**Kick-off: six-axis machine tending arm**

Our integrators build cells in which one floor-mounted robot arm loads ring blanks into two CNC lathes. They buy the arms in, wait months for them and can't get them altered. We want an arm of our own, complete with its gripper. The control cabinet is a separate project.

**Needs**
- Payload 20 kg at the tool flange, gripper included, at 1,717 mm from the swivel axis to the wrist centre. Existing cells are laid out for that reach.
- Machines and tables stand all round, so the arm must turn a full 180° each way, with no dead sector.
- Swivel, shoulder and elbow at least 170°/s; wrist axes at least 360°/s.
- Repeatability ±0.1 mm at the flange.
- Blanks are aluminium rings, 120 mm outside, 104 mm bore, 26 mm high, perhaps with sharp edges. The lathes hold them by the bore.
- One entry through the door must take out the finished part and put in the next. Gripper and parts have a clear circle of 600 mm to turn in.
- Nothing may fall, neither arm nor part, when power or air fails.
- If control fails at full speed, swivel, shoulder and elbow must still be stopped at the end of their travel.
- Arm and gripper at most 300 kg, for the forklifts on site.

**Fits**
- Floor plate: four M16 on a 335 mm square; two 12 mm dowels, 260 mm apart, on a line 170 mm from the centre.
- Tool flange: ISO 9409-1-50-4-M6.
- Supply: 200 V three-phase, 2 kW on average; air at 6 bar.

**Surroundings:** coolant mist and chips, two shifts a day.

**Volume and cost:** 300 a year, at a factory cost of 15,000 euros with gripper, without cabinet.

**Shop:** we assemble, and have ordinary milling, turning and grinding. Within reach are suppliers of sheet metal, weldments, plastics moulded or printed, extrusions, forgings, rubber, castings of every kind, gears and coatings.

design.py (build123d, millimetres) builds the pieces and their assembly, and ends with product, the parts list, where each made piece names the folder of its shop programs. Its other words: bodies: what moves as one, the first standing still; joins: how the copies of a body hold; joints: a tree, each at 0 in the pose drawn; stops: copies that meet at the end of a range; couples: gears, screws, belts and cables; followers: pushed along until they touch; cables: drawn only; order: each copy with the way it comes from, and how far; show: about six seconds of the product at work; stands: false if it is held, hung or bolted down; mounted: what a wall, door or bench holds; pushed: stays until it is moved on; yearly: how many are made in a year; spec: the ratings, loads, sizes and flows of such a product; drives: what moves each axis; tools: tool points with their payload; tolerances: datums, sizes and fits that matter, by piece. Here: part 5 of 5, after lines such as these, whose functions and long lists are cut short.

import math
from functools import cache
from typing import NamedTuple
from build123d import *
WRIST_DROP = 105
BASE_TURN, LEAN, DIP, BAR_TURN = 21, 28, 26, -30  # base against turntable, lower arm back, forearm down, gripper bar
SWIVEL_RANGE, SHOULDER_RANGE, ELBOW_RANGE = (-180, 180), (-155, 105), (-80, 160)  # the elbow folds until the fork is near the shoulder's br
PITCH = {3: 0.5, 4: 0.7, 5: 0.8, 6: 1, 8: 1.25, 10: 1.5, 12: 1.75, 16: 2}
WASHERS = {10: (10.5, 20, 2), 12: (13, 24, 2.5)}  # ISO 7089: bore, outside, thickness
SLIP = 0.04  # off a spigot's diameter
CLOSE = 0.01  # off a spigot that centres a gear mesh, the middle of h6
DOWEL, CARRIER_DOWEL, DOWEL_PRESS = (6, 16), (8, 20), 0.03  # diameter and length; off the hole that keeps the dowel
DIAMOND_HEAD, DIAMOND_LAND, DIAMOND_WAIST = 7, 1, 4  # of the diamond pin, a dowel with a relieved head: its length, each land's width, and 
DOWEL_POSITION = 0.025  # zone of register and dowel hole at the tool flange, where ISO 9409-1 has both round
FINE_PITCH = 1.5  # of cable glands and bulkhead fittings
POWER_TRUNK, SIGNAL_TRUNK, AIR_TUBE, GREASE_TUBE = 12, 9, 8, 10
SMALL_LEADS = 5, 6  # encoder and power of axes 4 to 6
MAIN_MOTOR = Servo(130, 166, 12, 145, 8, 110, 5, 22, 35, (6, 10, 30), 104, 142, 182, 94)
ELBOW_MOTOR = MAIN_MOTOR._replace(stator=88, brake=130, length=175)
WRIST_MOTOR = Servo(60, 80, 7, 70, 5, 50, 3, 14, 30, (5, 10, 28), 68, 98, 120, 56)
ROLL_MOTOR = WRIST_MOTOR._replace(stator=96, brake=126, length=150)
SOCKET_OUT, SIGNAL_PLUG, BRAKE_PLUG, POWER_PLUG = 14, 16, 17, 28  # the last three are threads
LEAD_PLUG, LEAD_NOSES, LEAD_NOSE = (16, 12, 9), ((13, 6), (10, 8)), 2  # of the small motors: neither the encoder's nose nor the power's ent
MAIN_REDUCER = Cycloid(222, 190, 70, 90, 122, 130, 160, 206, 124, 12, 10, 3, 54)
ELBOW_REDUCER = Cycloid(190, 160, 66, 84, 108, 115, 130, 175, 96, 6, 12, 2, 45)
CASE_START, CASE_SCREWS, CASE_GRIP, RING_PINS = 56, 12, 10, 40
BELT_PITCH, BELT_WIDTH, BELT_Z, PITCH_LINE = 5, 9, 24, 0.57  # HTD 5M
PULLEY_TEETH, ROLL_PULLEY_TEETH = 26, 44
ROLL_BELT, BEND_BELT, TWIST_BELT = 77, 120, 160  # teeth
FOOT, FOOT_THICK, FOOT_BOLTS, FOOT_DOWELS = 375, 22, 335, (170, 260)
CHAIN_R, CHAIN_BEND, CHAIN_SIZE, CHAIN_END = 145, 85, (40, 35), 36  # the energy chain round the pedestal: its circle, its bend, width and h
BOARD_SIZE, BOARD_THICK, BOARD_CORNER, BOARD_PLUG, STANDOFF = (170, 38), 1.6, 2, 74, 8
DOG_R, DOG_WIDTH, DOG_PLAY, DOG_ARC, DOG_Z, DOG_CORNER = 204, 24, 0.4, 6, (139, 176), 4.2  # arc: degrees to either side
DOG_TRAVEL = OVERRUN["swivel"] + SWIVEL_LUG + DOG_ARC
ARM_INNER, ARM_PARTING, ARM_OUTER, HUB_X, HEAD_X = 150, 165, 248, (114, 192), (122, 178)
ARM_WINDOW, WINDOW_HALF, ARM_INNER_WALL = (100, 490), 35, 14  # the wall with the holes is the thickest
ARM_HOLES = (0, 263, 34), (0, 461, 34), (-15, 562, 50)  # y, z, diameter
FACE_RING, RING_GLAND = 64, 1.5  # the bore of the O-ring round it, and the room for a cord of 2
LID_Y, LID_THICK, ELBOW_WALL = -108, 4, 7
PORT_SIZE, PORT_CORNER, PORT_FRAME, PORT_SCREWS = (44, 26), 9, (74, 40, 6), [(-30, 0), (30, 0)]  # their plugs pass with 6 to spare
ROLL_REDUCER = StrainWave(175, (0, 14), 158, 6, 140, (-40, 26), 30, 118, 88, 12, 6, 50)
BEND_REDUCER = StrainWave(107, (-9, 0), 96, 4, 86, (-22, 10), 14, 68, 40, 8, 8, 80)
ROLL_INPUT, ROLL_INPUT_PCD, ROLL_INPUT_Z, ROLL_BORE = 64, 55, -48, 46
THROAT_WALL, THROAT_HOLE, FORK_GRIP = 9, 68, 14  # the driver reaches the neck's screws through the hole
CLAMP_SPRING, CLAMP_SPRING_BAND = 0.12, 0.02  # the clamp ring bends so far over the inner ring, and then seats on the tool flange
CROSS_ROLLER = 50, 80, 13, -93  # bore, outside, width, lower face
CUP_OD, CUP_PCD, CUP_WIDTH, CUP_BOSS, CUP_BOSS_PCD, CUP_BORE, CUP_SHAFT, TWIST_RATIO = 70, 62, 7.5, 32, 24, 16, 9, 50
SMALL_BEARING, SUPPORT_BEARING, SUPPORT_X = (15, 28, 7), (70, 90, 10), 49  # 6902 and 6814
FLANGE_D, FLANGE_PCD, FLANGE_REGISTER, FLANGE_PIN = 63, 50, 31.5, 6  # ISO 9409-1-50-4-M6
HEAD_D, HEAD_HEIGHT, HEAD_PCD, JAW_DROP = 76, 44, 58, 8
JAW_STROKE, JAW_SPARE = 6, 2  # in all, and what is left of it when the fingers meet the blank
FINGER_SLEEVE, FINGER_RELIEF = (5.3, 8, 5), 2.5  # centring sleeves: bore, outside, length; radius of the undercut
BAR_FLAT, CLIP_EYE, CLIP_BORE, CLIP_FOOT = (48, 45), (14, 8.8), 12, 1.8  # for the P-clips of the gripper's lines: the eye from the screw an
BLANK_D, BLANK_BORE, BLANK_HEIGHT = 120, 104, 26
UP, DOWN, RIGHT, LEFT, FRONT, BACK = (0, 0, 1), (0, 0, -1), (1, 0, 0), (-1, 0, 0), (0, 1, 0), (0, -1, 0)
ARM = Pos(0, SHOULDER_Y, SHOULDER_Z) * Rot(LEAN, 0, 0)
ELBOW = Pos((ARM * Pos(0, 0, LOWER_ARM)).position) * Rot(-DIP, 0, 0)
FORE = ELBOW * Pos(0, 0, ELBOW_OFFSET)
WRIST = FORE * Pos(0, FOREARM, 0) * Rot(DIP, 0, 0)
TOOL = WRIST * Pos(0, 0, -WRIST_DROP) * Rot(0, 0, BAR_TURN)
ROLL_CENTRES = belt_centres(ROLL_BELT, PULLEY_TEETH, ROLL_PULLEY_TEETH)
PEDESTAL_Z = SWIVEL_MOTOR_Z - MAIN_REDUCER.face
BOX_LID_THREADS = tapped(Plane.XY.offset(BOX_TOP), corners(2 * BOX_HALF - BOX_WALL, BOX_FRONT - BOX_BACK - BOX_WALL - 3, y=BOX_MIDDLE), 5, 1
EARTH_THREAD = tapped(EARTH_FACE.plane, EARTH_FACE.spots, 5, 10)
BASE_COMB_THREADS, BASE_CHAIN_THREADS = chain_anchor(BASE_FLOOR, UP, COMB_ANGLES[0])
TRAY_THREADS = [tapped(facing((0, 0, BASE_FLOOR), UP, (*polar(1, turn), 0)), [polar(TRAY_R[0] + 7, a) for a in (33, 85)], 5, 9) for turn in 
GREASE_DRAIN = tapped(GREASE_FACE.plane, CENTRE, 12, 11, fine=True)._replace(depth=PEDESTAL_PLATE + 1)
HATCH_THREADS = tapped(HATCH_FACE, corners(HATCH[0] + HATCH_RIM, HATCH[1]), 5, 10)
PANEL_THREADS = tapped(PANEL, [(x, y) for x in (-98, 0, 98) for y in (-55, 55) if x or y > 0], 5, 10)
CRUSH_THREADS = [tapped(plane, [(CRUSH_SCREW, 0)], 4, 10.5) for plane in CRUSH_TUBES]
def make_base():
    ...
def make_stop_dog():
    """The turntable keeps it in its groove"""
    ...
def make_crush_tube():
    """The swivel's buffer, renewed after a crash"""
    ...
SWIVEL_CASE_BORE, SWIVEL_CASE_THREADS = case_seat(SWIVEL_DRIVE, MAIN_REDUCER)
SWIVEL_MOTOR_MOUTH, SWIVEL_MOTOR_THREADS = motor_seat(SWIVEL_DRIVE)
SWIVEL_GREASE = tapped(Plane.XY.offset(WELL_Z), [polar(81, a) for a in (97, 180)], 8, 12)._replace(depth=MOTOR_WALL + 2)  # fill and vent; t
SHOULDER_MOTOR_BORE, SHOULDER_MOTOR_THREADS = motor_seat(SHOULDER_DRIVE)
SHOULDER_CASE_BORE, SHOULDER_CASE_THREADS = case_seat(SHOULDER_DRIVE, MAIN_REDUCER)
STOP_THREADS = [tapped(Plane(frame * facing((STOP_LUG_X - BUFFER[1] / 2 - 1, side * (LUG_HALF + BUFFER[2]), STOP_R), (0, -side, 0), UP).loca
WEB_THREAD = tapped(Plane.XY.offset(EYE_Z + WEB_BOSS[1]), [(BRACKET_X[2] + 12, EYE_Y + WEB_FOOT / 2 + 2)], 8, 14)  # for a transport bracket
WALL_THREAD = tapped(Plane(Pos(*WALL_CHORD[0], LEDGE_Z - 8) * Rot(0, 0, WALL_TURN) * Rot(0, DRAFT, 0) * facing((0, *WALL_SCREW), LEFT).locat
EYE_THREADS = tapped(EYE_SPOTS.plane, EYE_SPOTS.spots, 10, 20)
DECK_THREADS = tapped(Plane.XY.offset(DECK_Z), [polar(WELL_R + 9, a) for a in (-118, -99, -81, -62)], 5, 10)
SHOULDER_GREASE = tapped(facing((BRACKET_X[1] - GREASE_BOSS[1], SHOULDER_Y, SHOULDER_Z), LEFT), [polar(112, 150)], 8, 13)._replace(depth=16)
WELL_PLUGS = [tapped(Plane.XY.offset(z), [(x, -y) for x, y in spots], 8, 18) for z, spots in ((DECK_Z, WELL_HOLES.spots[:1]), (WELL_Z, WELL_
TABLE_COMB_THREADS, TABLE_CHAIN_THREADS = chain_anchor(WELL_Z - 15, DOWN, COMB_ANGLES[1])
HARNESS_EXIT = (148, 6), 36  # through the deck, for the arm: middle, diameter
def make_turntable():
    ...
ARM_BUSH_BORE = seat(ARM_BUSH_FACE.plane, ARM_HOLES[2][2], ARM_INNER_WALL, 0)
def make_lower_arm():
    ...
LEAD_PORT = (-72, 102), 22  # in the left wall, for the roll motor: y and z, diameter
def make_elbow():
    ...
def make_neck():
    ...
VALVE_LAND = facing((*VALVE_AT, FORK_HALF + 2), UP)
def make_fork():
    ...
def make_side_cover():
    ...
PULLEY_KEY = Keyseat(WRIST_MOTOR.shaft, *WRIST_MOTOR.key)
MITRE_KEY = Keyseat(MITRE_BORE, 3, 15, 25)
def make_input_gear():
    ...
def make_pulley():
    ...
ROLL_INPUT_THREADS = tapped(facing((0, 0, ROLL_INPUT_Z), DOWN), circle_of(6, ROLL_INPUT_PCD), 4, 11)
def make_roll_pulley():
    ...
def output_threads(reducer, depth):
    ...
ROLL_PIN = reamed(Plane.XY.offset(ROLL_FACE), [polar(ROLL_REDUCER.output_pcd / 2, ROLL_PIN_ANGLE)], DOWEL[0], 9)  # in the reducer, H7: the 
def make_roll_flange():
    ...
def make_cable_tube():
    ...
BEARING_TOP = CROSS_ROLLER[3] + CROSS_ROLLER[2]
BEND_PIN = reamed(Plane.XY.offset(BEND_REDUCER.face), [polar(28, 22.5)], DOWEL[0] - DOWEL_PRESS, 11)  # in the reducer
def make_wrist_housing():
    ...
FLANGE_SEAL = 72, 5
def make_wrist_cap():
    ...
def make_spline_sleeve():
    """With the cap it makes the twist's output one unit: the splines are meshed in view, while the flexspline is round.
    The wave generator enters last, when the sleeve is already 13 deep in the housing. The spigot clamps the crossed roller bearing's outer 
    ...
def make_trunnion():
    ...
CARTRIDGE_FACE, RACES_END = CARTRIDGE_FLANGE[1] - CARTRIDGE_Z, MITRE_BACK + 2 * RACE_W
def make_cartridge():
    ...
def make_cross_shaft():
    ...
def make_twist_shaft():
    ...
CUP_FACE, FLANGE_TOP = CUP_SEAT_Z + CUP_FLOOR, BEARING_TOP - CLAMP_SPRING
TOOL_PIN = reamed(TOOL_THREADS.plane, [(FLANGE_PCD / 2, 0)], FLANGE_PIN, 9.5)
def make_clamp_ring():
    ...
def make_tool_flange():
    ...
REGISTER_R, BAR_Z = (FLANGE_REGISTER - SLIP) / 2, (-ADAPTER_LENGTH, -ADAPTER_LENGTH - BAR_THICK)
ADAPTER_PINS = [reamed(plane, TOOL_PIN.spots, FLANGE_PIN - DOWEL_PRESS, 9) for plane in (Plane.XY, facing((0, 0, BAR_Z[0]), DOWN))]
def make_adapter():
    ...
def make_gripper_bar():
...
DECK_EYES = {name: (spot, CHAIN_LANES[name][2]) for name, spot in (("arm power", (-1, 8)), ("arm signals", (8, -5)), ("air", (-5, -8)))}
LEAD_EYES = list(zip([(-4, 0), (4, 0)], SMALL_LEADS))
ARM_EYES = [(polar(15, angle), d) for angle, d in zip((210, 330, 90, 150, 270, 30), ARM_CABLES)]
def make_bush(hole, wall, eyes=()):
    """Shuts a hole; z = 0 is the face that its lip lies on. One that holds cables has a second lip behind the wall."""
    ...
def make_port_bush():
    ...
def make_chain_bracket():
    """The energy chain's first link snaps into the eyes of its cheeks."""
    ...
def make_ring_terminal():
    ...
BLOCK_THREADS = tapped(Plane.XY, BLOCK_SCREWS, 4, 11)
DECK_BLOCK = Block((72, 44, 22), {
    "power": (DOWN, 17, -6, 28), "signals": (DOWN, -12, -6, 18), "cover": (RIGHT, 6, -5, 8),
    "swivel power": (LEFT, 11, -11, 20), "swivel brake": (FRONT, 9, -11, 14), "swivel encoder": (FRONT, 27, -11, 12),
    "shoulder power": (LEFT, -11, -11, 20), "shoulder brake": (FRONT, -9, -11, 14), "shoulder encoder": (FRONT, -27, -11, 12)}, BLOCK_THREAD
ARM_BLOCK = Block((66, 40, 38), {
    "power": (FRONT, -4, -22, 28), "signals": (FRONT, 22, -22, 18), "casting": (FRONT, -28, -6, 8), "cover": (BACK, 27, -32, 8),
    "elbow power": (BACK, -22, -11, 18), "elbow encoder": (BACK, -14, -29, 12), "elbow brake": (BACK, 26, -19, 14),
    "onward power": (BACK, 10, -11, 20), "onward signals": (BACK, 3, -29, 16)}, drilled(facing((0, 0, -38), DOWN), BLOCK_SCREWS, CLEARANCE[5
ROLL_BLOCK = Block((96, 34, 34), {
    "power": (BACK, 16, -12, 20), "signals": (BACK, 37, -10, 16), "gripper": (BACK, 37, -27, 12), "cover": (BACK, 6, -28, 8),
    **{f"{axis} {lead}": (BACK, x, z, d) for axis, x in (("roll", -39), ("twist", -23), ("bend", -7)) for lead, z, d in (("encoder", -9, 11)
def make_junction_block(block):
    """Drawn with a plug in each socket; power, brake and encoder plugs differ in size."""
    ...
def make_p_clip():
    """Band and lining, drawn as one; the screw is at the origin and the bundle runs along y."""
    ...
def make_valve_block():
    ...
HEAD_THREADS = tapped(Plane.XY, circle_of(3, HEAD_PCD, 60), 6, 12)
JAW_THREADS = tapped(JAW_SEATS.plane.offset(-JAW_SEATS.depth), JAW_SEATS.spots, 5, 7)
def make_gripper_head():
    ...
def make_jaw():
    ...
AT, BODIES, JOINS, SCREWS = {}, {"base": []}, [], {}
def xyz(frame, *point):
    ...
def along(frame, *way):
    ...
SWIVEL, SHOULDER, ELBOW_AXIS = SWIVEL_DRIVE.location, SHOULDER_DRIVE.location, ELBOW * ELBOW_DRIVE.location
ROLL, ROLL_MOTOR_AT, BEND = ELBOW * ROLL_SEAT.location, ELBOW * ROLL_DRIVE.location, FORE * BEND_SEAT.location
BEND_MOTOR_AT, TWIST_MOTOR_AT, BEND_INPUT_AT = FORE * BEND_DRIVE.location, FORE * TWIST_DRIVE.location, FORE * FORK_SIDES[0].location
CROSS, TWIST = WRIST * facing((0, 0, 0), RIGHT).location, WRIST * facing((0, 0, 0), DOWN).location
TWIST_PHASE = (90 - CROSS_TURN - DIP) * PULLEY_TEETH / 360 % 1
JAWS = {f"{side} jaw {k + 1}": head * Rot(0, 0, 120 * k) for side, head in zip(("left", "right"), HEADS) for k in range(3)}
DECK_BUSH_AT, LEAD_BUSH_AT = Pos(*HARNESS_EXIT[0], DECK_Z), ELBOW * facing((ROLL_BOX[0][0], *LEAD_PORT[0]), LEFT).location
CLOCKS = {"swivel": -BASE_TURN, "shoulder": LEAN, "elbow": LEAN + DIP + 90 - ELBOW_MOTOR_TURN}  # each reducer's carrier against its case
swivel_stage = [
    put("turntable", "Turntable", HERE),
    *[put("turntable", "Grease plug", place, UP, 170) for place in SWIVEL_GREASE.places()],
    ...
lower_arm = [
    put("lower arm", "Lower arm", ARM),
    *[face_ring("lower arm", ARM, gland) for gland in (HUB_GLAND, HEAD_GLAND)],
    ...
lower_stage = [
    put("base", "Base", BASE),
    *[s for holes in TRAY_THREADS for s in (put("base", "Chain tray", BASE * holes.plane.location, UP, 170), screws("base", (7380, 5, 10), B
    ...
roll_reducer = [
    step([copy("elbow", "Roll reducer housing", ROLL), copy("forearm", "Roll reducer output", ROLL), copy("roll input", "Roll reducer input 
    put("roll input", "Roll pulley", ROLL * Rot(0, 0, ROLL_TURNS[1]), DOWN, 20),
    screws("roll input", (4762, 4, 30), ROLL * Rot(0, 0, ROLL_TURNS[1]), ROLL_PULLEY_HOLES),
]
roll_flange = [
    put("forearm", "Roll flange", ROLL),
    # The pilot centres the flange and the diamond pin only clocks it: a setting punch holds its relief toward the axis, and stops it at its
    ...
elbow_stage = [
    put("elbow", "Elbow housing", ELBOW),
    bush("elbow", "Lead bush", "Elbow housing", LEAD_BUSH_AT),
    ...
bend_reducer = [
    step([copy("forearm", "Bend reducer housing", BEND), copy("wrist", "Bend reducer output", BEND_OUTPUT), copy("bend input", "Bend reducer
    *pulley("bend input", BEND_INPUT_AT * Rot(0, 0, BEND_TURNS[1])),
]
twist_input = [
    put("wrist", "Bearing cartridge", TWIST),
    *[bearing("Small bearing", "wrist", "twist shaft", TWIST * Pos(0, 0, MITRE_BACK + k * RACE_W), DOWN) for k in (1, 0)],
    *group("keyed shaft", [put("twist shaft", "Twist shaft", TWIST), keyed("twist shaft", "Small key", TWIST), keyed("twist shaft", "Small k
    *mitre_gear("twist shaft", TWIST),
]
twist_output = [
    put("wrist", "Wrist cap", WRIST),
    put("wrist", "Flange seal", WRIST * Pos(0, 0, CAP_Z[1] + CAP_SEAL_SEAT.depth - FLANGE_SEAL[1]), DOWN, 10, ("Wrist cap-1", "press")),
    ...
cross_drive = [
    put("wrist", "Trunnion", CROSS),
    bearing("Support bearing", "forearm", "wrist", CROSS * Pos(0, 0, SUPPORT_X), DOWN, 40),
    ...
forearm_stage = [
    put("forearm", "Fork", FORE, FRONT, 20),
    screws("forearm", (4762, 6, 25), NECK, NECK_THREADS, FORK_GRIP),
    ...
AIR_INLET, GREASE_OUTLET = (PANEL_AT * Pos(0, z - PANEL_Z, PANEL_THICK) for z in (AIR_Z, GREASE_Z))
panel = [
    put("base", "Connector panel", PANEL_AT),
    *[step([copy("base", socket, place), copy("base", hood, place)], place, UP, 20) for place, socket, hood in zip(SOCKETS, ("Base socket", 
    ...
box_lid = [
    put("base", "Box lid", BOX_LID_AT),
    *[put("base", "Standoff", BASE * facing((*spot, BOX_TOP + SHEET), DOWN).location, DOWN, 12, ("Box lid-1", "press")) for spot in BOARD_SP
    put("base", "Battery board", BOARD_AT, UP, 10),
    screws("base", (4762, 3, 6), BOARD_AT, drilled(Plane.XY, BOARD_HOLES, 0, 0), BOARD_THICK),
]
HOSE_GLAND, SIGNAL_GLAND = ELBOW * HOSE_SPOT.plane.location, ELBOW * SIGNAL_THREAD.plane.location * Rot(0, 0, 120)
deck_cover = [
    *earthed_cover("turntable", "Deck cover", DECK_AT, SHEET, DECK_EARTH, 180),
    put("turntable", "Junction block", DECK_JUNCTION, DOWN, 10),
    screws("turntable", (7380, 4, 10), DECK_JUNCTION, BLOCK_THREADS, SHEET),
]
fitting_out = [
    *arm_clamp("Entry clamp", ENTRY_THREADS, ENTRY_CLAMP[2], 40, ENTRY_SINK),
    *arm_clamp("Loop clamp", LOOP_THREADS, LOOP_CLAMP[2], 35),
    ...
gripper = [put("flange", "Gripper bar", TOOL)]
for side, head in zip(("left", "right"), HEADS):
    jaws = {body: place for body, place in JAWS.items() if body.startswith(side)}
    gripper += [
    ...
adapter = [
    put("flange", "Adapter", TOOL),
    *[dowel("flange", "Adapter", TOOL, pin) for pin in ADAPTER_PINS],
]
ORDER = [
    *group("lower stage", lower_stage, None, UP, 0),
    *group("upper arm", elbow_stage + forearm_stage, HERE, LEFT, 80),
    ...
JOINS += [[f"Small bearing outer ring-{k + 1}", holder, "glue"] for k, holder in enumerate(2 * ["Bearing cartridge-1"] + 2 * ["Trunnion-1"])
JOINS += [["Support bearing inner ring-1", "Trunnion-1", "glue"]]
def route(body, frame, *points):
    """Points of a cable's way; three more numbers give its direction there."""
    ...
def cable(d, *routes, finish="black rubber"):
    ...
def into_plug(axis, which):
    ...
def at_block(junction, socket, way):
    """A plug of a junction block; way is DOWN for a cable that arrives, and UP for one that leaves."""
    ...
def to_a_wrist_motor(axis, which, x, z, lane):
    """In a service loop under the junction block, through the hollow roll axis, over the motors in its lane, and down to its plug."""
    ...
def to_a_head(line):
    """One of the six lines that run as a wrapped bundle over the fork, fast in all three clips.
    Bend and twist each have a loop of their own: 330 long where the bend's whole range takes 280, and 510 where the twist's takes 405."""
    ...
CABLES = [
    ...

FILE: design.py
    # roll motor
    *[cable(d, at_block("roll", f"roll {lead}", UP), route("elbow", ELBOW, (-32, -66 + y, z, *DOWN)), route("elbow", LEAD_BUSH_AT, (y, 0, -ELBOW_WALL - 4, *UP), (y, 0, 3, *UP)), route("elbow", ELBOW, *way), into_plug("roll", which))
      for which, (lead, ((y, _), d), z, way) in enumerate(zip(("encoder", "power"), LEAD_EYES, (140, 130), ([(-94, -68, 98)], [(-90, -50, 92), (-ROLL_CENTRES, -25, 84, *FRONT)])))],
    # bend and twist motors
    *[cable(SMALL_LEADS[lead[1]], to_a_wrist_motor(*lead)) for lead in (("bend", 0, 5, 4, 14), ("bend", 1, 5, -4, 7), ("twist", 0, -5, 4, -14), ("twist", 1, -5, -4, -7))],
    # gripper: signals, hose, tubes and switch leads
    cable(5, at_block("roll", "gripper", UP), route("elbow", SIGNAL_GLAND, (0, 0, -10, *UP), (0, 0, GLAND_ELBOW[0] - 8, *UP), *[(x, 0, GLAND_ELBOW[0], *RIGHT) for x in (8, GLAND_ELBOW[1])]), route("elbow", ELBOW, (110, -98, 182), (88, -78, 220), (30, -15, 246)), route("elbow", HOSE_GLAND, (11, 0, 38, *LEFT))),
    cable(20, route("elbow", HOSE_GLAND, (0, 0, 44, *UP)), route("elbow", ELBOW, (-60, 77, 384), (-60, 165, 505), (-60, 297, 615)), route("forearm", ELBOW, (-55, 432, 665), (-42, 530, 640), (-35, 556, 545), (-25, 515, 400)), route("forearm", FORE * VALVE_LAND.location, (0, -26, 30, *DOWN))),
    *[to_a_head(line) for line in range(6)],
]

# ---------------------------------------------------------------- Pieces
BLUE, BLACK = "#0a35c0 paint", "#141416 paint"


def threads_of(*patterns):
    return [{"male": False, "d": h.d, "pitch": h.pitch(), "from": xyz(p, 0, 0, 0), "to": xyz(p, 0, 0, -h.thread)} for h in patterns for p in h.places()]


def thread(male, d, pitch, start, end):
    return [{"male": male, "d": d, "pitch": pitch, "from": list(start), "to": list(end)}]


def made(name, material, finish, *tapped_holes, **more):
    return {name: {"folder": name.lower().replace(" ", "_"), "material": material, "finish": finish} | ({"threads": threads_of(*tapped_holes)} if tapped_holes else {}) | more}


def bought(name, sold_as, material, finish, grams, threads=None, **more):
    return {name: {"bought": sold_as, "material": material, "finish": finish, "grams": grams} | ({"threads": threads} if threads else {}) | more}


def servo_pieces(name, motor, rating, grams):
    sold_as = f"AC servo motor {motor.frame} frame, 200 V, {rating}, with {'shaft oil seal, ' * (motor.frame > 100)}24 V brake and 17-bit absolute encoder"
    socket = [thread(True, d, 1, (out, 0, z), (out - 9, 0, z)) for out, z, d in socket_seats(motor)]
    if motor.frame < 100:
        encoder, power = (threads_of(lead_thread(face)) for face in lead_seats(motor))
        socket = (encoder, None, power) if motor is ROLL_MOTOR else (encoder + power, None, None)
    return (bought(f"{name} stator", sold_as, "steel", BLACK, 0.55 * grams, socket[2]) | bought(f"{name} brake", sold_as, "steel", BLACK, 0.17 * grams, socket[1])
            | bought(f"{name} encoder", sold_as, "aluminium", BLACK, 0.05 * grams, socket[0]) | bought(f"{name} rotor", sold_as, "steel", "bright steel", 0.23 * grams, threads_of(shaft_thread(motor))))


def cycloid_pieces(name, reducer, size, torque, grams):
    sold_as = f"cycloidal reducer size {size}, {cycloid_ratio(reducer):.0f} to 1, {torque} N m, with main bearings, seal and a dowel {CARRIER_DOWEL[0]} x {CARRIER_DOWEL[1]} in its output"
    return (bought(f"{name} case", sold_as, "alloy steel", BLUE, 0.3 * grams) | bought(f"{name} carrier", sold_as, "alloy steel", "grey steel", 0.54 * grams, threads_of(carrier_threads(reducer)))
            | bought(f"{name} bearing", sold_as, "bearing steel", "ground steel", 0.04 * grams) | bought(f"{name} crankshaft", sold_as, "alloy steel", "bright steel", round(0.08 * grams / reducer.cranks))
            | {f"{name} O-ring": {"bought": f"ORING {reducer.pilot - 3}x2"}})


def bearing_pieces(name, sold_as, grams):
    return bought(f"{name} outer ring", sold_as, "bearing steel", "ground steel", 0.58 * grams) | bought(f"{name} inner ring", sold_as, "bearing steel", "ground steel", 0.42 * grams)


# The roll unit's bearing carries the forearm. Stretched out with the full load that is 215 N m at rest, and 710 with shoulder and elbow both at their peak torque.
# The drives limit their current to that peak, which in this pose gives both axes together 8.5 rad/s2.
ROLL_UNIT, BEND_UNIT = "hollow-shaft strain wave reducer, size 40, ratio 50, 137 N m, with crossed roller bearing for 849 N m", f"flat strain wave reducer with input shaft, size 25, ratio 80, 63 N m, with a dowel {DOWEL[0]} x {DOWEL[1]} in its output"
CUP_SET = "high-torque strain wave reducer without housing, with Oldham coupling, size 20, ratio 50, 33 N m"
HEAD_UNIT = "three-jaw gripper air cylinder, size 64, spring-closed, 6 bar, 6 mm and 190 N a jaw, 60 N without air, with 24 V jaw switch"
CONNECTOR = "heavy-duty connector 16B, IP65, bulkhead housing and locked hood, "
POWER_CONNECTOR, SIGNAL_CONNECTOR = CONNECTOR + "400 V, modular: 9 x 40 A, 12 x 16 A, 12 x 10 A and earth", CONNECTOR + "250 V, 72 x 10 A"
A356, AL, DC01 = "aluminium A356", "aluminium 6061-T6", "steel DC01"

PIECES = {k: v for entry in [
    made("Base", "cast iron", BLACK, BOX_LID_THREADS, PANEL_THREADS, EARTH_THREAD, BASE_COMB_THREADS, BASE_CHAIN_THREADS, *TRAY_THREADS, HATCH_THREADS, GREASE_DRAIN, *CRUSH_THREADS),
    made("Turntable", "ductile iron", BLUE, SWIVEL_CASE_THREADS, SWIVEL_MOTOR_THREADS, SHOULDER_MOTOR_THREADS, SHOULDER_CASE_THREADS, EYE_THREADS, WEB_THREAD, WALL_THREAD, DECK_THREADS, SWIVEL_GREASE, SHOULDER_GREASE, TABLE_COMB_THREADS, TABLE_CHAIN_THREADS, *STOP_THREADS, *WELL_PLUGS),
    made("Lower arm", A356, BLUE),
    made("Elbow housing", A356, BLUE),
    made("Neck", A356, BLUE),
    made("Fork", A356, BLUE),
    made("Side cover", A356, BLUE),
    made("Wrist housing", AL, BLUE),
    made("Wrist cap", AL, "aluminium"),
    made("Spline sleeve", AL, BLUE),
    made("Input gear", "case-hardening steel 16MnCr5", "ground steel"),
    made("Pulley", AL, "aluminium"),
    made("Roll pulley", AL, "aluminium"),
    made("Roll flange", AL, BLUE),
    made("Cable tube", AL, "aluminium"),
    made("Trunnion", "steel C45", "blackened steel"),
    made("Bearing cartridge", "steel C45", "blackened steel"),
    made("Cross shaft", "alloy steel 42CrMo4", "bright steel"),
    made("Twist shaft", "alloy steel 42CrMo4", "bright steel"),
    made("Clamp ring", "alloy steel 42CrMo4", "blackened steel"),
    made("Tool flange", "alloy steel 42CrMo4", "blackened steel"),
    made("Adapter", AL, "aluminium"),
    made("Gripper bar", AL, "black anodised aluminium"),
    made("Finger", "steel C45", "blackened steel"),
    made("Stop dog", "mild steel S235", "blackened steel"),
    made("Crush tube", "aluminium 6063-T6", "aluminium"),
    made("Buffer", "rubber NBR", "black rubber"),
    made("Box lid", "stainless steel 304", "stainless steel"),
    made("Connector panel", "stainless steel 304", "stainless steel"),
    made("Deck cover", DC01, "#6b6862 paint"),
    made("Arm cover", DC01, BLUE),
    made("Roll lid", "aluminium 5052-H32", BLUE),
    made("Belt cover", DC01, BLUE),
    made("Motor plate", "mild steel S235", "blackened steel"),
    made("Belt guide", "stainless steel 304", "stainless steel"),
    made("Hatch cover", DC01, BLACK),
    made("Chain tray", "stainless steel 304", "stainless steel"),
    *[made(name, "PA12", "black plastic") for name in ("Harness comb", "Comb bar", "Comb cap", "Entry clamp", "Loop clamp", "Cable saddle", "Saddle cap", "Port frame")],
    made("Battery board", "FR4", "green plastic"),
    servo_pieces("Main motor", MAIN_MOTOR, "3.1 kW, 10 N m, 4500 rpm", 11000),
    servo_pieces("Elbow motor", ELBOW_MOTOR, "1.5 kW, 5 N m, 4500 rpm", 8000),
    servo_pieces("Roll motor", ROLL_MOTOR, "600 W, 1.9 N m, 6000 rpm", 2200),
    servo_pieces("Wrist motor", WRIST_MOTOR, "400 W, 1.27 N m, 6000 rpm", 1500),
    cycloid_pieces("Main reducer", MAIN_REDUCER, 100, 1000, 13900),
    cycloid_pieces("Elbow reducer", ELBOW_REDUCER, 40, 412, 8500),
    bought("Roll reducer housing", ROLL_UNIT, "alloy steel", BLUE, 3990),
    bought("Roll reducer output", ROLL_UNIT, "bearing steel", "bright steel", 2600, threads_of(output_threads(ROLL_REDUCER, 11))),
    bought("Roll reducer input shaft", ROLL_UNIT, "alloy steel", "bright steel", 850, threads_of(ROLL_INPUT_THREADS)),
    bought("Bend reducer housing", BEND_UNIT, "alloy steel", "grey steel", 900),
    bought("Bend reducer output", BEND_UNIT, "bearing steel", "bright steel", 420, threads_of(output_threads(BEND_REDUCER, 11))),
    bought("Bend reducer input shaft", BEND_UNIT, "alloy steel", "bright steel", 200),
    bought("Circular spline", CUP_SET, "cast iron", "grey steel", 130),
    bought("Flexspline", CUP_SET, "alloy steel", "bright steel", 56),
    bought("Wave generator", CUP_SET, "bearing steel", "bright steel", 84),
    bearing_pieces("Crossed roller", "crossed roller bearing 50 x 80 x 13, 20.9 kN", 270),
    bearing_pieces("Support bearing", "thin section ball bearing 70 x 90 x 10, sealed", 135),
    bearing_pieces("Small bearing", "deep groove ball bearing 15 x 28 x 7, sealed", 17),
    bought("Mitre gear", "mitre gear module 1.5, 20 teeth, hardened, bore 10 with keyway", "alloy steel", "bright steel", 40, threads_of(MITRE_SET_SCREW)),
    *[bought(f"{name} belt", f"timing belt round-tooth 5 mm, 9 wide, endless, {teeth * BELT_PITCH} long, {teeth} teeth", "rubber", "black rubber", round(0.153 * teeth), flexible=True) for name, teeth in (("Roll", ROLL_BELT), ("Bend", BEND_BELT), ("Twist", TWIST_BELT))],
    bought("Flange seal", "shaft seal 63 x 72 x 5, NBR", "rubber", "black rubber", 6),
    {"Dowel": {"bought": "ISO2338 6x16"}, **{f"Washer M{m}": {"bought": f"ISO7089 M{m}"} for m in WASHERS}},
    {"Motor O-ring": {"bought": "ORING 107x2"}, "Thin nut": {"bought": "ISO4035 M16x1.5"}, "Standoff": {"bought": "STANDOFF M3x8"}},
    {"Face O-ring": {"bought": f"ORING {FACE_RING}x2"}, "Stud": {"bought": "STUD M5x15"}, "Lock nut": {"bought": "ISO7040 M5"}},
    bought("Diamond pin", f"hardened diamond dowel pin {DOWEL[0]} m6 x {DOWEL[1]}, head {DOWEL[0] - SLIP} x {DIAMOND_HEAD}", "steel", "ground steel", 2.8),
    bought("Slot screw", "socket cap screw M4 x 16 with captive washer 9 x 0.8", "steel", "zinc steel", 2.6, thread(True, 4, PITCH[4], (0, 0, 0), (0, 0, -15.2))),
    bought("Lock screw", "socket cap screw M3 x 8, precoated with thread lock", "steel", "blackened steel", 0.9, thread(True, 3, PITCH[3], (0, 0, 0), (0, 0, -8))),
    bought("Small key", "parallel key DIN 6885 A 3 x 3 x 10", "steel", "bright steel", 0.7),
    bought("Pulley key", "parallel key DIN 6885 A 5 x 5 x 18", "steel", "bright steel", 3.3),
    bought("End washer", "large washer 3.2 x 12 x 1", "steel", "zinc steel", 0.8),
    bought("Eye bolt", "eye bolt DIN580 M10, 230 kg, steel C15E, zinc-plated", "steel", "zinc steel", 93, thread(True, 10, 1.5, (0, 0, 0), (0, 0, -17))),
    bought("Grease plug", "hexagon head grease plug M8, sealed in the thread", "steel", BLUE, 12, thread(True, 8, 1.25, (0, 0, 0), (0, 0, -9))),
    bought("Grease screw", "hexagon socket sealing screw M6 x 6, precoated with thread lock", "steel", "zinc steel", 1.2, thread(True, 6, PITCH[6], (0, 0, 0), (0, 0, -6))),
    bought("Well screw", "hexagon socket sealing screw M8 x 10, precoated with thread lock", "steel", "zinc steel", 3.5, thread(True, 8, PITCH[8], (0, 0, 0), (0, 0, -10))),
    bought("Toothed washer", "serrated lock washer DIN 6798 A 5.3", "steel", "zinc steel", 0.3),
    bought("Centring sleeve", f"hardened centring sleeve {FINGER_SLEEVE[1]} h6 x {FINGER_SLEEVE[2]}", "steel", "ground steel", 1.1),
    bought("P-clip", f"rubber-lined P-clip for a bundle of {CLIP_BORE}, M5", "steel", "zinc steel", 7.5),
    *[bought(name, f"circular elbow plug M{m}, keyed, {poles} poles, 5 A", "zinc", "nickel", 60, thread(False, m, 1, (0, 0, -9), (0, 0, 0))) for name, m, poles in (("Signal plug", SIGNAL_PLUG, 7), ("Brake plug", BRAKE_PLUG, 3))],
    bought("Power plug", f"circular elbow plug M{POWER_PLUG}, keyed, 4 poles, 50 A", "aluminium", "#2a2a2c paint", 170, thread(False, POWER_PLUG, 1, (0, 0, -9), (0, 0, 0))),
    *[bought(name, f"flat servo plug with captive screw, IP67, keyed, {poles}", "PA6", "black plastic", 6, thread(True, 3, PITCH[3], (0, 0, -LEAD_NOSE), (0, 0, -LEAD_NOSE - 3))) for name, poles in (("Encoder plug", "7 poles, 1 A"), ("Lead plug", "6 poles, 16 A"))],
    bought("Base socket", POWER_CONNECTOR, "aluminium", "#8c8e90 paint", 330),
    bought("Plug hood", POWER_CONNECTOR, "aluminium", "#a9aaa6 paint", 420),
    bought("Signal socket", SIGNAL_CONNECTOR, "aluminium", "#8c8e90 paint", 330),
    bought("Signal hood", SIGNAL_CONNECTOR, "aluminium", "#a9aaa6 paint", 420),
    bought("Air inlet", "push-in bulkhead fitting M16 x 1.5 for 8 mm tube", "brass", "nickel", 45, thread(True, 16, FINE_PITCH, (0, 0, 0), (0, 0, -14))),
    bought("Drain fitting", f"push-in fitting M12 x 1.5 for {GREASE_TUBE} mm tube, sealed in the thread", "brass", "nickel", 18, thread(True, 12, FINE_PITCH, (0, 0, 0), (0, 0, -8))),
    bought("Grease outlet", f"push-in bulkhead fitting M16 x 1.5 for {GREASE_TUBE} mm tube, with blanking plug", "brass", "nickel", 48, thread(True, 16, FINE_PITCH, (0, 0, 0), (0, 0, -14))),
    bought("Hose gland", "conduit gland M16 x 1.5, long neck with side branch", "brass", "nickel", 70, thread(True, 16, FINE_PITCH, (0, 0, 0), (0, 0, -10))),
    bought("Signal gland", "swivelling elbow cable gland M12 x 1.5 for 5 mm cable", "brass", "nickel", 40, thread(True, 12, FINE_PITCH, (0, 0, 0), (0, 0, -7))),
    bought("Deck bush", f"slit rubber cable grommet with two lips for a {HARNESS_EXIT[1]} hole, pierced for three cables", "rubber", "black rubber", 22),
    bought("Lead bush", f"slit rubber cable grommet with two lips for a {LEAD_PORT[1]} hole, pierced for two cables", "rubber", "black rubber", 4),
    *[bought(f"{name} blank", f"blind rubber grommet for a {hole} hole", "rubber", "black rubber", grams) for name, hole, grams in (("Arm", ARM_HOLES[0][2], 19), ("Throat", THROAT_HOLE, 50))],
    bought("Arm bush", f"slit rubber cable grommet with two lips for a {ARM_HOLES[2][2]} hole, pierced for six cables", "rubber", "black rubber", 48),
    bought("Port bush", f"slit rubber cable grommet for a {PORT_SIZE[0]} x {PORT_SIZE[1]} opening, pierced for three cables", "rubber", "black rubber", 17),
    bought("Earth terminal", "crimp ring terminal M5 for 4 mm2 earth wire", "copper", "tin", 2),
    bought("Chain bracket", f"end bracket, sold with a self-supporting circular energy chain {CHAIN_SIZE[0]} x {CHAIN_SIZE[1]}, snap-open, bend radius {CHAIN_BEND}, 890 long", "PA6", "black plastic", 40),
    bought("Junction block", f"potted harness connector block, IP67, {len(DECK_BLOCK.sockets)} keyed plugs, 400 V 40 A", "PA6", "black plastic", 140, threads_of(BLOCK_THREADS)),
    bought("Arm junction block", f"potted harness connector block, IP67, {len(ARM_BLOCK.sockets)} keyed plugs, 400 V 40 A", "PA6", "black plastic", 180),
    bought("Roll junction block", f"potted harness connector block, IP67, {len(ROLL_BLOCK.sockets)} keyed plugs, 400 V 16 A", "PA6", "black plastic", 170, threads_of(BLOCK_THREADS)),
    bought("Valve block", "valve block with two 5/2 double-solenoid valves, 24 V 1 W, 8 bar", "aluminium", "#2a2a2c paint", 260),
    bought("Gripper head", HEAD_UNIT, "aluminium", "#55565a paint", 400, threads_of(HEAD_THREADS)),
    bought("Ring blank", f"aluminium ring blank {BLANK_D} x {BLANK_BORE} x {BLANK_HEIGHT}", "aluminium", "aluminium", 190, prop=True),
    bought("Gripper jaw", HEAD_UNIT, "steel", "bright steel", 45, threads_of(JAW_THREADS)),
    {name: {"bought": f"ISO{standard} M{m}x{length}"} for name, (standard, m, length) in SCREWS.items()},
] for k, v in entry.items()}


def in_position(pins, *registers):
    """Those dowel holes, and the registers on the axis at those heights, are held close to their places."""
    points = [xyz(pin.places()[0], 0, 0, -pin.depth / 2) for pin in pins] + [[0, FLANGE_REGISTER / 2, z] for z in registers]
    return [{"at": point, "position": DOWEL_POSITION} for point in points]


TOLERANCES = {
    "Tool flange": {
        "datums": [[0, (CROSS_ROLLER[0] + FLANGE_D) / 4, CROSS_ROLLER[3]], [0, CROSS_ROLLER[0] / 2, BEARING_TOP - 3]],
        "features": [*in_position([TOOL_PIN], 3 - WRIST_DROP), {"at": [0, (CUP_BOSS + CROSS_ROLLER[0]) / 4, FLANGE_TOP], "place": CLAMP_SPRING_BAND}]},
    "Adapter": {"features": in_position(ADAPTER_PINS, 2, BAR_Z[0] - 2)},
}


# ---------------------------------------------------------------- Joints and gearing
def hinge(name, on, moves, frame, way=UP, travel=None, pose=0):
    """travel counts from the arm's zero, from which the joint stands at pose as drawn."""
    return {"name": name, "type": "hinge", "on": on, "moves": moves, "at": xyz(frame, 0, 0, 0), "axis": along(frame, *way)} | ({"range": [end - pose for end in travel]} if travel else {})


def only(body, piece):
    return next(name for name in BODIES[body] if name.rpartition("-")[0] == piece)


JAW_OPEN = JAW_STROKE - JAW_SPARE  # the left jaws close on the blank, the right ones run on to their stops
JOINTS = [
    hinge("swivel", "base", "turntable", Pos(0, 0, PEDESTAL_Z), UP, SWIVEL_RANGE, -BASE_TURN),  # the dog stops it 3 degrees further on; the energy chain has 17 to spare, and the crush tube takes 13
    hinge("stop dog", "base", "stop dog", Pos(0, 0, DOG_Z[0]), UP, (-DOG_TRAVEL, DOG_TRAVEL)) | {"lifts_off": True},
    hinge("shoulder", "turntable", "lower arm", ARM * Pos(ARM_INNER, 0, 0), RIGHT, SHOULDER_RANGE, LEAN),
    hinge("elbow", "lower arm", "elbow", ELBOW * Pos(ARM_INNER, 0, 0), RIGHT, ELBOW_RANGE, -LEAN - DIP),  # against the lower arm, and just inside the stops; against the floor that is about -235 to 265
    hinge("roll", "elbow", "forearm", ROLL, UP, (-200, 200)),
    hinge("bend", "forearm", "wrist", WRIST, RIGHT, (-150, 150), DIP - 90),  # the bare arm's range; with this gripper the controller keeps to 120 each way
    hinge("twist", "wrist", "flange", WRIST * Pos(0, 0, CROSS_ROLLER[3]), UP, (-455, 455), BAR_TURN),  # the bare arm's range; with this gripper's tubes the controller keeps to 180 each way
    hinge("roll input", "elbow", "roll input", ROLL),
    hinge("roll rotor", "elbow", "roll rotor", ROLL_MOTOR_AT),
    hinge("bend input", "forearm", "bend input", BEND_INPUT_AT, DOWN),
    hinge("bend rotor", "forearm", "bend rotor", BEND_MOTOR_AT, DOWN),
    hinge("twist shaft", "wrist", "twist shaft", TWIST * Pos(0, 0, RACES_END), DOWN),
    hinge("cross shaft", "wrist", "cross shaft", CROSS * Pos(0, 0, SUPPORT_X)),
    hinge("twist rotor", "forearm", "twist rotor", TWIST_MOTOR_AT),
    *[{"name": body, "type": "slide", "on": "flange", "moves": body, "at": xyz(place, 20, 0, 8 - HEAD_HEIGHT), "axis": along(place, *RIGHT), "range": [-JAW_SPARE * body.startswith("right"), JAW_OPEN]} for body, place in JAWS.items()],
]
COUPLES = [
    {"follows": "roll input", "drive": "roll", "ratio": -ROLL_REDUCER.ratio, "between": ["Roll reducer input shaft-1", "Roll reducer output-1"], "unit": True},
    {"follows": "roll rotor", "drive": "roll input", "between": [only("roll rotor", "Pulley"), "Roll pulley-1"], "belt": "Roll belt-1"},
    {"follows": "bend input", "drive": "bend", "ratio": -BEND_REDUCER.ratio, "between": ["Bend reducer input shaft-1", "Bend reducer output-1"], "unit": True},
    {"follows": "bend rotor", "drive": "bend input", "between": [only("bend rotor", "Pulley"), only("bend input", "Pulley")], "belt": "Bend belt-1"},
    {"follows": "twist shaft", "drive": "twist", "ratio": -TWIST_RATIO, "between": ["Wave generator-1", "Flexspline-1"], "unit": True},
    {"follows": "cross shaft", "drive": "twist shaft", "ratio": 1, "between": [only("cross shaft", "Mitre gear"), only("twist shaft", "Mitre gear")]},
    {"follows": "twist rotor", "drive": "cross shaft", "between": [only("twist rotor", "Pulley"), only("cross shaft", "Pulley")], "belt": "Twist belt-1"},
]
for axis, name, reducer, case, carrier, drive, output, sense, number in (
        ("swivel", "Main reducer", MAIN_REDUCER, "turntable", "base", SWIVEL, "case", 1, 1),
        ("shoulder", "Main reducer", MAIN_REDUCER, "turntable", "lower arm", SHOULDER, "carrier", 1, 2),
        ("elbow", "Elbow reducer", ELBOW_REDUCER, "elbow", "lower arm", ELBOW_AXIS, "case", -1, 1)):
    JOINTS.append(hinge(f"{axis} rotor", case, f"{axis} rotor", drive))
    for k, spot in enumerate(crank_circle(reducer)):
        crank = f"{axis} crank {k + 1}"
        JOINTS.append(hinge(crank, carrier, crank, drive * Rot(0, 0, CLOCKS[axis]) * Pos(*spot, 85)))
        COUPLES.append({"follows": crank, "drive": axis, "ratio": -RING_PINS * sense, "between": [BODIES[crank][0], f"{name} {output}-{number}"], "unit": True})
    COUPLES.append({"follows": f"{axis} rotor", "drive": f"{axis} crank 1", "ratio": -cycloid_ratio(reducer) / RING_PINS, "between": [only(f"{axis} rotor", "Input gear"), BODIES[f"{axis} crank 1"][0]], "planet": True})


def drive(joint, motor, number, rated, peak, speed, **more):
    """Torques are the reducer's ratings, which the motor reaches through it; the roll's are what its motor gives."""
    return {"joint": joint, "by": [f"{motor} stator-{number}", f"{motor} rotor-{number}"], "rated": rated, "peak": peak, "speed": speed, "brake": True} | more


DRIVES = [
    drive("swivel", "Main motor", 1, 1000, 2500, 197),
    drive("shoulder", "Main motor", 2, 1000, 2500, 190),
    drive("elbow", "Elbow motor", 1, 412, 1029, 210),
    drive("roll", "Roll motor", 1, 105, 315, 410),
    drive("bend", "Wrist motor", 1, 63, 137, 410),
    drive("twist", "Wrist motor", 2, 33, 73, 620, **{"with": "bend"}),
    *[{"joint": body, "by": [f"Gripper head-{1 + k // 3}", only(body, "Gripper jaw")], "rated": 190, "peak": 190, "speed": 60} for k, body in enumerate(JAWS)],
]


def pose(seconds, swivel, shoulder, elbow, roll=0, twist=0, tilt=0, jaws=0):
    """The wrist keeps the gripper level, but for tilt; jaws opens the empty head."""
    move = {"swivel": swivel, "shoulder": shoulder, "elbow": elbow, "roll": roll, "bend": tilt - shoulder - elbow, "twist": twist}
    return {"move": move | {body: jaws for body in JAWS if body.startswith("right")}, "seconds": seconds}


SHOW = [
    pose(1.2, 45, -45, 40, tilt=35, jaws=JAW_OPEN),  # swing to the lathe
    pose(1.0, 45, -62, 62, roll=90, tilt=70, jaws=JAW_OPEN),  # in at the door, heads toward the chuck
    pose(0.4, 45, -62, 62, roll=90, tilt=70),  # take the finished part
    pose(0.8, 45, -62, 62, roll=90, twist=180, tilt=70),  # swap heads
    pose(0.9, 30, -20, 20, twist=180),  # withdraw
    pose(1.2, -60, -58, 22, twist=90, jaws=JAW_OPEN),  # lay it on the table
    pose(1.0, 0, 0, 0),
]

if __name__ == "__main__":
    def placed(piece, shape):
        return [place * shape for place in AT[piece]]

    def screw(piece):
        standard, m, length = SCREWS[piece]
        return placed(piece, {4762: make_cap_screw, 7380: make_button_screw, 4026: make_set_screw}[standard](m, length))

    assembly = Compound(children=[
        *placed("Base", make_base()),  # Base
        *placed("Turntable", make_turntable()),  # Turntable
        *placed("Lower arm", make_lower_arm()),  # Lower arm
        *placed("Elbow housing", make_elbow()),  # Elbow housing
        *placed("Neck", make_neck()),  # Neck
        *placed("Fork", make_fork()),  # Fork
        *placed("Side cover", make_side_cover()),  # Side cover
        *placed("Wrist housing", make_wrist_housing()),  # Wrist housing
        *placed("Wrist cap", make_wrist_cap()),  # Wrist cap
        *placed("Spline sleeve", make_spline_sleeve()),  # Spline sleeve
        *placed("Input gear", make_input_gear()),  # Input gear
        *placed("Pulley", make_pulley()),  # Pulley
        *placed("Roll pulley", make_roll_pulley()),  # Roll pulley
        *placed("Roll flange", make_roll_flange()),  # Roll flange
        *placed("Cable tube", make_cable_tube()),  # Cable tube
        *placed("Trunnion", make_trunnion()),  # Trunnion
        *placed("Bearing cartridge", make_cartridge()),  # Bearing cartridge
        *placed("Cross shaft", make_cross_shaft()),  # Cross shaft
        *placed("Twist shaft", make_twist_shaft()),  # Twist shaft
        *placed("Clamp ring", make_clamp_ring()),  # Clamp ring
        *placed("Tool flange", make_tool_flange()),  # Tool flange
        *placed("Adapter", make_adapter()),  # Adapter
        *placed("Gripper bar", make_gripper_bar()),  # Gripper bar
        *placed("Finger", make_finger()),  # Finger
        *placed("Stop dog", make_stop_dog()),  # Stop dog
        *placed("Crush tube", make_crush_tube()),  # Crush tube
        *placed("Buffer", make_buffer()),  # Buffer
        *placed("Box lid", make_box_lid()),  # Box lid
        *placed("Connector panel", make_connector_panel()),  # Connector panel
        *placed("Deck cover", make_deck_cover()),  # Deck cover
        *placed("Arm cover", make_arm_cover()),  # Arm cover
        *placed("Roll lid", make_roll_lid()),  # Roll lid
        *placed("Belt cover", make_belt_cover()),  # Belt cover
        *placed("Motor plate", make_motor_plate()),  # Motor plate
        *placed("Belt guide", make_belt_guide()),  # Belt guide
        *placed("Hatch cover", make_hatch_cover()),  # Hatch cover
        *placed("Chain tray", make_chain_tray()),  # Chain tray
        *placed("Harness comb", make_comb_layer(0)),  # Harness comb
        *placed("Comb bar", make_comb_layer(1)),  # Comb bar
        *placed("Comb cap", make_comb_layer(2)),  # Comb cap
        *placed("Entry clamp", make_entry_clamp()),  # Entry clamp
        *placed("Loop clamp", make_loop_clamp()),  # Loop clamp
        *placed("Cable saddle", make_cable_saddle()),  # Cable saddle
        *placed("Saddle cap", make_saddle_cap()),  # Saddle cap
        *placed("Port frame", make_port_frame()),  # Port frame
        *placed("Battery board", make_battery_board()),  # Battery board
        *placed("Main motor stator", make_motor_stator(MAIN_MOTOR)),  # Main motor stator
        *placed("Main motor brake", make_motor_brake(MAIN_MOTOR)),  # Main motor brake
        *placed("Main motor encoder", make_motor_encoder(MAIN_MOTOR)),  # Main motor encoder
        *placed("Main motor rotor", make_motor_rotor(MAIN_MOTOR)),  # Main motor rotor
        *placed("Elbow motor stator", make_motor_stator(ELBOW_MOTOR)),  # Elbow motor stator
        *placed("Elbow motor brake", make_motor_brake(ELBOW_MOTOR)),  # Elbow motor brake
        *placed("Elbow motor encoder", make_motor_encoder(ELBOW_MOTOR)),  # Elbow motor encoder
        *placed("Elbow motor rotor", make_motor_rotor(ELBOW_MOTOR)),  # Elbow motor rotor
        *placed("Roll motor stator", make_motor_stator(ROLL_MOTOR)),  # Roll motor stator
        *placed("Roll motor brake", make_motor_brake(ROLL_MOTOR)),  # Roll motor brake
        *placed("Roll motor encoder", make_motor_encoder(ROLL_MOTOR)),  # Roll motor encoder
        *placed("Roll motor rotor", make_motor_rotor(ROLL_MOTOR)),  # Roll motor rotor
        *placed("Wrist motor stator", make_motor_stator(WRIST_MOTOR)),  # Wrist motor stator
        *placed("Wrist motor brake", make_motor_brake(WRIST_MOTOR)),  # Wrist motor brake
        *placed("Wrist motor encoder", make_motor_encoder(WRIST_MOTOR)),  # Wrist motor encoder
        *placed("Wrist motor rotor", make_motor_rotor(WRIST_MOTOR)),  # Wrist motor rotor
        *placed("Main reducer case", make_cycloid_case(MAIN_REDUCER)),  # Main reducer case
        *placed("Main reducer carrier", make_cycloid_carrier(MAIN_REDUCER)),  # Main reducer carrier

        *placed("Main reducer bearing", make_main_bearing(MAIN_REDUCER)),  # Main reducer bearing
        *placed("Main reducer crankshaft", make_cycloid_crank(MAIN_REDUCER)),  # Main reducer crankshaft
        *placed("Main reducer O-ring", make_o_ring(MAIN_REDUCER.pilot - 3)),  # Main reducer O-ring
        *placed("Elbow reducer case", make_cycloid_case(ELBOW_REDUCER)),  # Elbow reducer case
        *placed("Elbow reducer carrier", make_cycloid_carrier(ELBOW_REDUCER)),  # Elbow reducer carrier
        *placed("Elbow reducer bearing", make_main_bearing(ELBOW_REDUCER)),  # Elbow reducer bearing
        *placed("Elbow reducer crankshaft", make_cycloid_crank(ELBOW_REDUCER)),  # Elbow reducer crankshaft
        *placed("Elbow reducer O-ring", make_o_ring(ELBOW_REDUCER.pilot - 3)),  # Elbow reducer O-ring
        *placed("Roll reducer housing", make_strain_wave_housing(ROLL_REDUCER, ROLL_INPUT)),  # Roll reducer housing
        *placed("Roll reducer output", make_strain_wave_output(ROLL_REDUCER, ROLL_BORE, ROLL_PIN)),  # Roll reducer output
        *placed("Roll reducer input shaft", make_roll_input()),  # Roll reducer input shaft
        *placed("Bend reducer housing", make_strain_wave_housing(BEND_REDUCER, 17)),  # Bend reducer housing
        *placed("Bend reducer output", make_strain_wave_output(BEND_REDUCER, 0, BEND_PIN)),  # Bend reducer output
        *placed("Bend reducer input shaft", make_bend_input()),  # Bend reducer input shaft
        *placed("Circular spline", make_circular_spline()),  # Circular spline
        *placed("Flexspline", make_flexspline()),  # Flexspline
        *placed("Wave generator", make_wave_generator()),  # Wave generator
        *placed("Crossed roller outer ring", make_race(*CROSS_ROLLER[:3], True)),  # Crossed roller outer ring
        *placed("Crossed roller inner ring", make_race(*CROSS_ROLLER[:3], False)),  # Crossed roller inner ring
        *placed("Support bearing outer ring", make_race(*SUPPORT_BEARING, True)),  # Support bearing outer ring
        *placed("Support bearing inner ring", make_race(*SUPPORT_BEARING, False)),  # Support bearing inner ring
        *placed("Small bearing outer ring", make_race(*SMALL_BEARING, True)),  # Small bearing outer ring
        *placed("Small bearing inner ring", make_race(*SMALL_BEARING, False)),  # Small bearing inner ring
        *placed("Mitre gear", make_mitre_gear()),  # Mitre gear
        *placed("Roll belt", make_belt(ROLL_BELT, ROLL_PULLEY_TEETH)),  # Roll belt
        *placed("Bend belt", make_belt(BEND_BELT, PULLEY_TEETH)),  # Bend belt
        *placed("Twist belt", make_belt(TWIST_BELT, PULLEY_TEETH, TWIST_PHASE)),  # Twist belt
        *placed("Flange seal", make_shaft_seal(FLANGE_D, *FLANGE_SEAL)),  # Flange seal
        *placed("Motor O-ring", make_o_ring(MAIN_MOTOR.spigot - 3)),  # Motor O-ring
        *placed("Dowel", make_dowel(*DOWEL)),  # Dowel
        *placed("Diamond pin", make_diamond_pin()),  # Diamond pin
        *placed("Washer M10", make_sleeve(*WASHERS[10])),  # Washer M10
        *placed("Washer M12", make_sleeve(*WASHERS[12])),  # Washer M12
        *placed("Toothed washer", make_toothed_washer()),  # Toothed washer
        *placed("Centring sleeve", make_sleeve(FINGER_SLEEVE[0], FINGER_SLEEVE[1] - CLOSE, FINGER_SLEEVE[2])),  # Centring sleeve
        *placed("Grease screw", make_set_screw(6, 6)),  # Grease screw
        *placed("Well screw", make_set_screw(8, 10)),  # Well screw
        *placed("P-clip", make_p_clip()),  # P-clip
        *placed("Thin nut", make_nut(16, 24, 8)),  # Thin nut
        *placed("Standoff", make_sleeve(3, 4.2, STANDOFF)),  # Standoff
        *placed("Face O-ring", make_o_ring(FACE_RING)),  # Face O-ring
        *placed("Stud", make_stud()),  # Stud
        *placed("Lock nut", make_nut(5, 8, 6.2)),  # Lock nut
        *placed("Slot screw", make_slot_screw()),  # Slot screw
        *placed("Lock screw", make_cap_screw(3, 8)),  # Lock screw
        *placed("Small key", make_key(MITRE_KEY)),  # Small key
        *placed("Pulley key", make_key(PULLEY_KEY)),  # Pulley key
        *placed("End washer", make_sleeve(3.2, 12, 1)),  # End washer
        *placed("Eye bolt", make_eye_bolt()),  # Eye bolt
        *placed("Grease plug", make_grease_plug()),  # Grease plug
        *placed("Signal plug", make_motor_plug(SIGNAL_PLUG)),  # Signal plug
        *placed("Brake plug", make_motor_plug(BRAKE_PLUG)),  # Brake plug
        *placed("Power plug", make_motor_plug(POWER_PLUG)),  # Power plug
        *placed("Encoder plug", make_lead_plug(0)),  # Encoder plug
        *placed("Lead plug", make_lead_plug(1)),  # Lead plug
        *placed("Base socket", make_base_socket()),  # Base socket
        *placed("Plug hood", make_plug_hood()),  # Plug hood
        *placed("Signal socket", make_base_socket()),  # Signal socket
        *placed("Signal hood", make_plug_hood()),  # Signal hood
        *placed("Air inlet", make_gland(16, 14, 8, 24)),  # Air inlet
        *placed("Drain fitting", make_gland(12, 8, 8, 18)),  # Drain fitting
        *placed("Grease outlet", make_grease_outlet()),  # Grease outlet
        *placed("Hose gland", make_gland(16, 10, 10, 44)),  # Hose gland
        *placed("Signal gland", make_elbow_gland(12, 7, 5.5)),  # Signal gland
        *placed("Deck bush", make_bush(HARNESS_EXIT[1], 14, DECK_EYES.values())),  # Deck bush
        *placed("Lead bush", make_bush(LEAD_PORT[1], ELBOW_WALL, LEAD_EYES)),  # Lead bush
        *placed("Arm blank", make_bush(ARM_HOLES[0][2], ARM_INNER_WALL)),  # Arm blank
        *placed("Throat blank", make_bush(THROAT_HOLE, THROAT_WALL)),  # Throat blank
        *placed("Arm bush", make_bush(ARM_BUSH_BORE.d, ARM_BUSH_BORE.depth - 1, ARM_EYES)),  # Arm bush
        *placed("Port bush", make_port_bush()),  # Port bush
        *placed("Earth terminal", make_ring_terminal()),  # Earth terminal
        *placed("Chain bracket", make_chain_bracket()),  # Chain bracket
        *placed("Junction block", make_junction_block(DECK_BLOCK)),  # Junction block
        *placed("Arm junction block", make_junction_block(ARM_BLOCK)),  # Arm junction block
        *placed("Roll junction block", make_junction_block(ROLL_BLOCK)),  # Roll junction block
        *placed("Valve block", make_valve_block()),  # Valve block
        *placed("Gripper head", make_gripper_head()),  # Gripper head
        *placed("Ring blank", make_ring_blank()),  # Ring blank
        *placed("Gripper jaw", make_jaw()),  # Gripper jaw
        *screw("Set screw M4x4"),  # Set screw M4x4
        *screw("Set screw M4x5"),  # Set screw M4x5
        *screw("Cap screw M3x6"),  # Cap screw M3x6
        *screw("Cap screw M3x12"),  # Cap screw M3x12
        *screw("Cap screw M3x16"),  # Cap screw M3x16
        *screw("Cap screw M3x25"),  # Cap screw M3x25
        *screw("Cap screw M4x8"),  # Cap screw M4x8
        *screw("Cap screw M4x10"),  # Cap screw M4x10
        *screw("Cap screw M4x16"),  # Cap screw M4x16
        *screw("Cap screw M4x20"),  # Cap screw M4x20
        *screw("Cap screw M4x30"),  # Cap screw M4x30
        *screw("Cap screw M4x45"),  # Cap screw M4x45
        *screw("Cap screw M5x10"),  # Cap screw M5x10
        *screw("Cap screw M5x12"),  # Cap screw M5x12
        *screw("Cap screw M5x16"),  # Cap screw M5x16
        *screw("Cap screw M5x20"),  # Cap screw M5x20
        *screw("Cap screw M5x25"),  # Cap screw M5x25
        *screw("Cap screw M5x35"),  # Cap screw M5x35
        *screw("Cap screw M5x40"),  # Cap screw M5x40
        *screw("Cap screw M6x25"),  # Cap screw M6x25
        *screw("Cap screw M6x40"),  # Cap screw M6x40
        *screw("Cap screw M6x65"),  # Cap screw M6x65
        *screw("Cap screw M8x20"),  # Cap screw M8x20
        *screw("Cap screw M8x25"),  # Cap screw M8x25
        *screw("Cap screw M10x40"),  # Cap screw M10x40
        *screw("Cap screw M10x50"),  # Cap screw M10x50
        *screw("Cap screw M12x40"),  # Cap screw M12x40
        *screw("Button screw M4x8"),  # Button screw M4x8
        *screw("Button screw M4x10"),  # Button screw M4x10
        *screw("Button screw M4x25"),  # Button screw M4x25
        *screw("Button screw M5x10"),  # Button screw M5x10
        *screw("Button screw M5x12"),  # Button screw M5x12
        *screw("Button screw M8x12"),  # Button screw M8x12
    ])

product = {
    "name": "Six-axis machine tending arm",
    "yearly": 300,
    "pieces": PIECES,
    "bodies": BODIES,
    "joins": JOINS,
    "joints": JOINTS,
    "couples": COUPLES,
    "followers": [{"joint": "stop dog", "between": ["Stop dog-1", "Turntable-1"], "pushed": True}],
    "stops": [{"joint": "stop dog", "at": side * DOG_TRAVEL, "between": ["Stop dog-1", f"Crush tube-{k + 1}"]} for k, side in enumerate((-1, 1))],
    "drives": DRIVES,
    "tools": [{"on": "Tool flange-1", "at": xyz(TOOL, 0, 0, 0), "payload_kg": 20}],
    "cables": CABLES,
    "order": ORDER,
    "show": SHOW,
    "stands": False,
    "mounted": ["Base-1"],
    "tolerances": TOLERANCES,
    "spec": {
        "grams": 272000, "volts": 200, "watts": 2000, "mates": [["Base-1", f"holes {FOOT_BOLTS}"], ["Tool flange-1", f"PCD {FLANGE_PCD}"]],
        "flows": [{"of": "air", "bar": 6, "in": xyz(AIR_INLET, 0, 0, 22), "out": xyz(AIR_INLET, 0, 0, -12), "bore": 5}],
    },
}
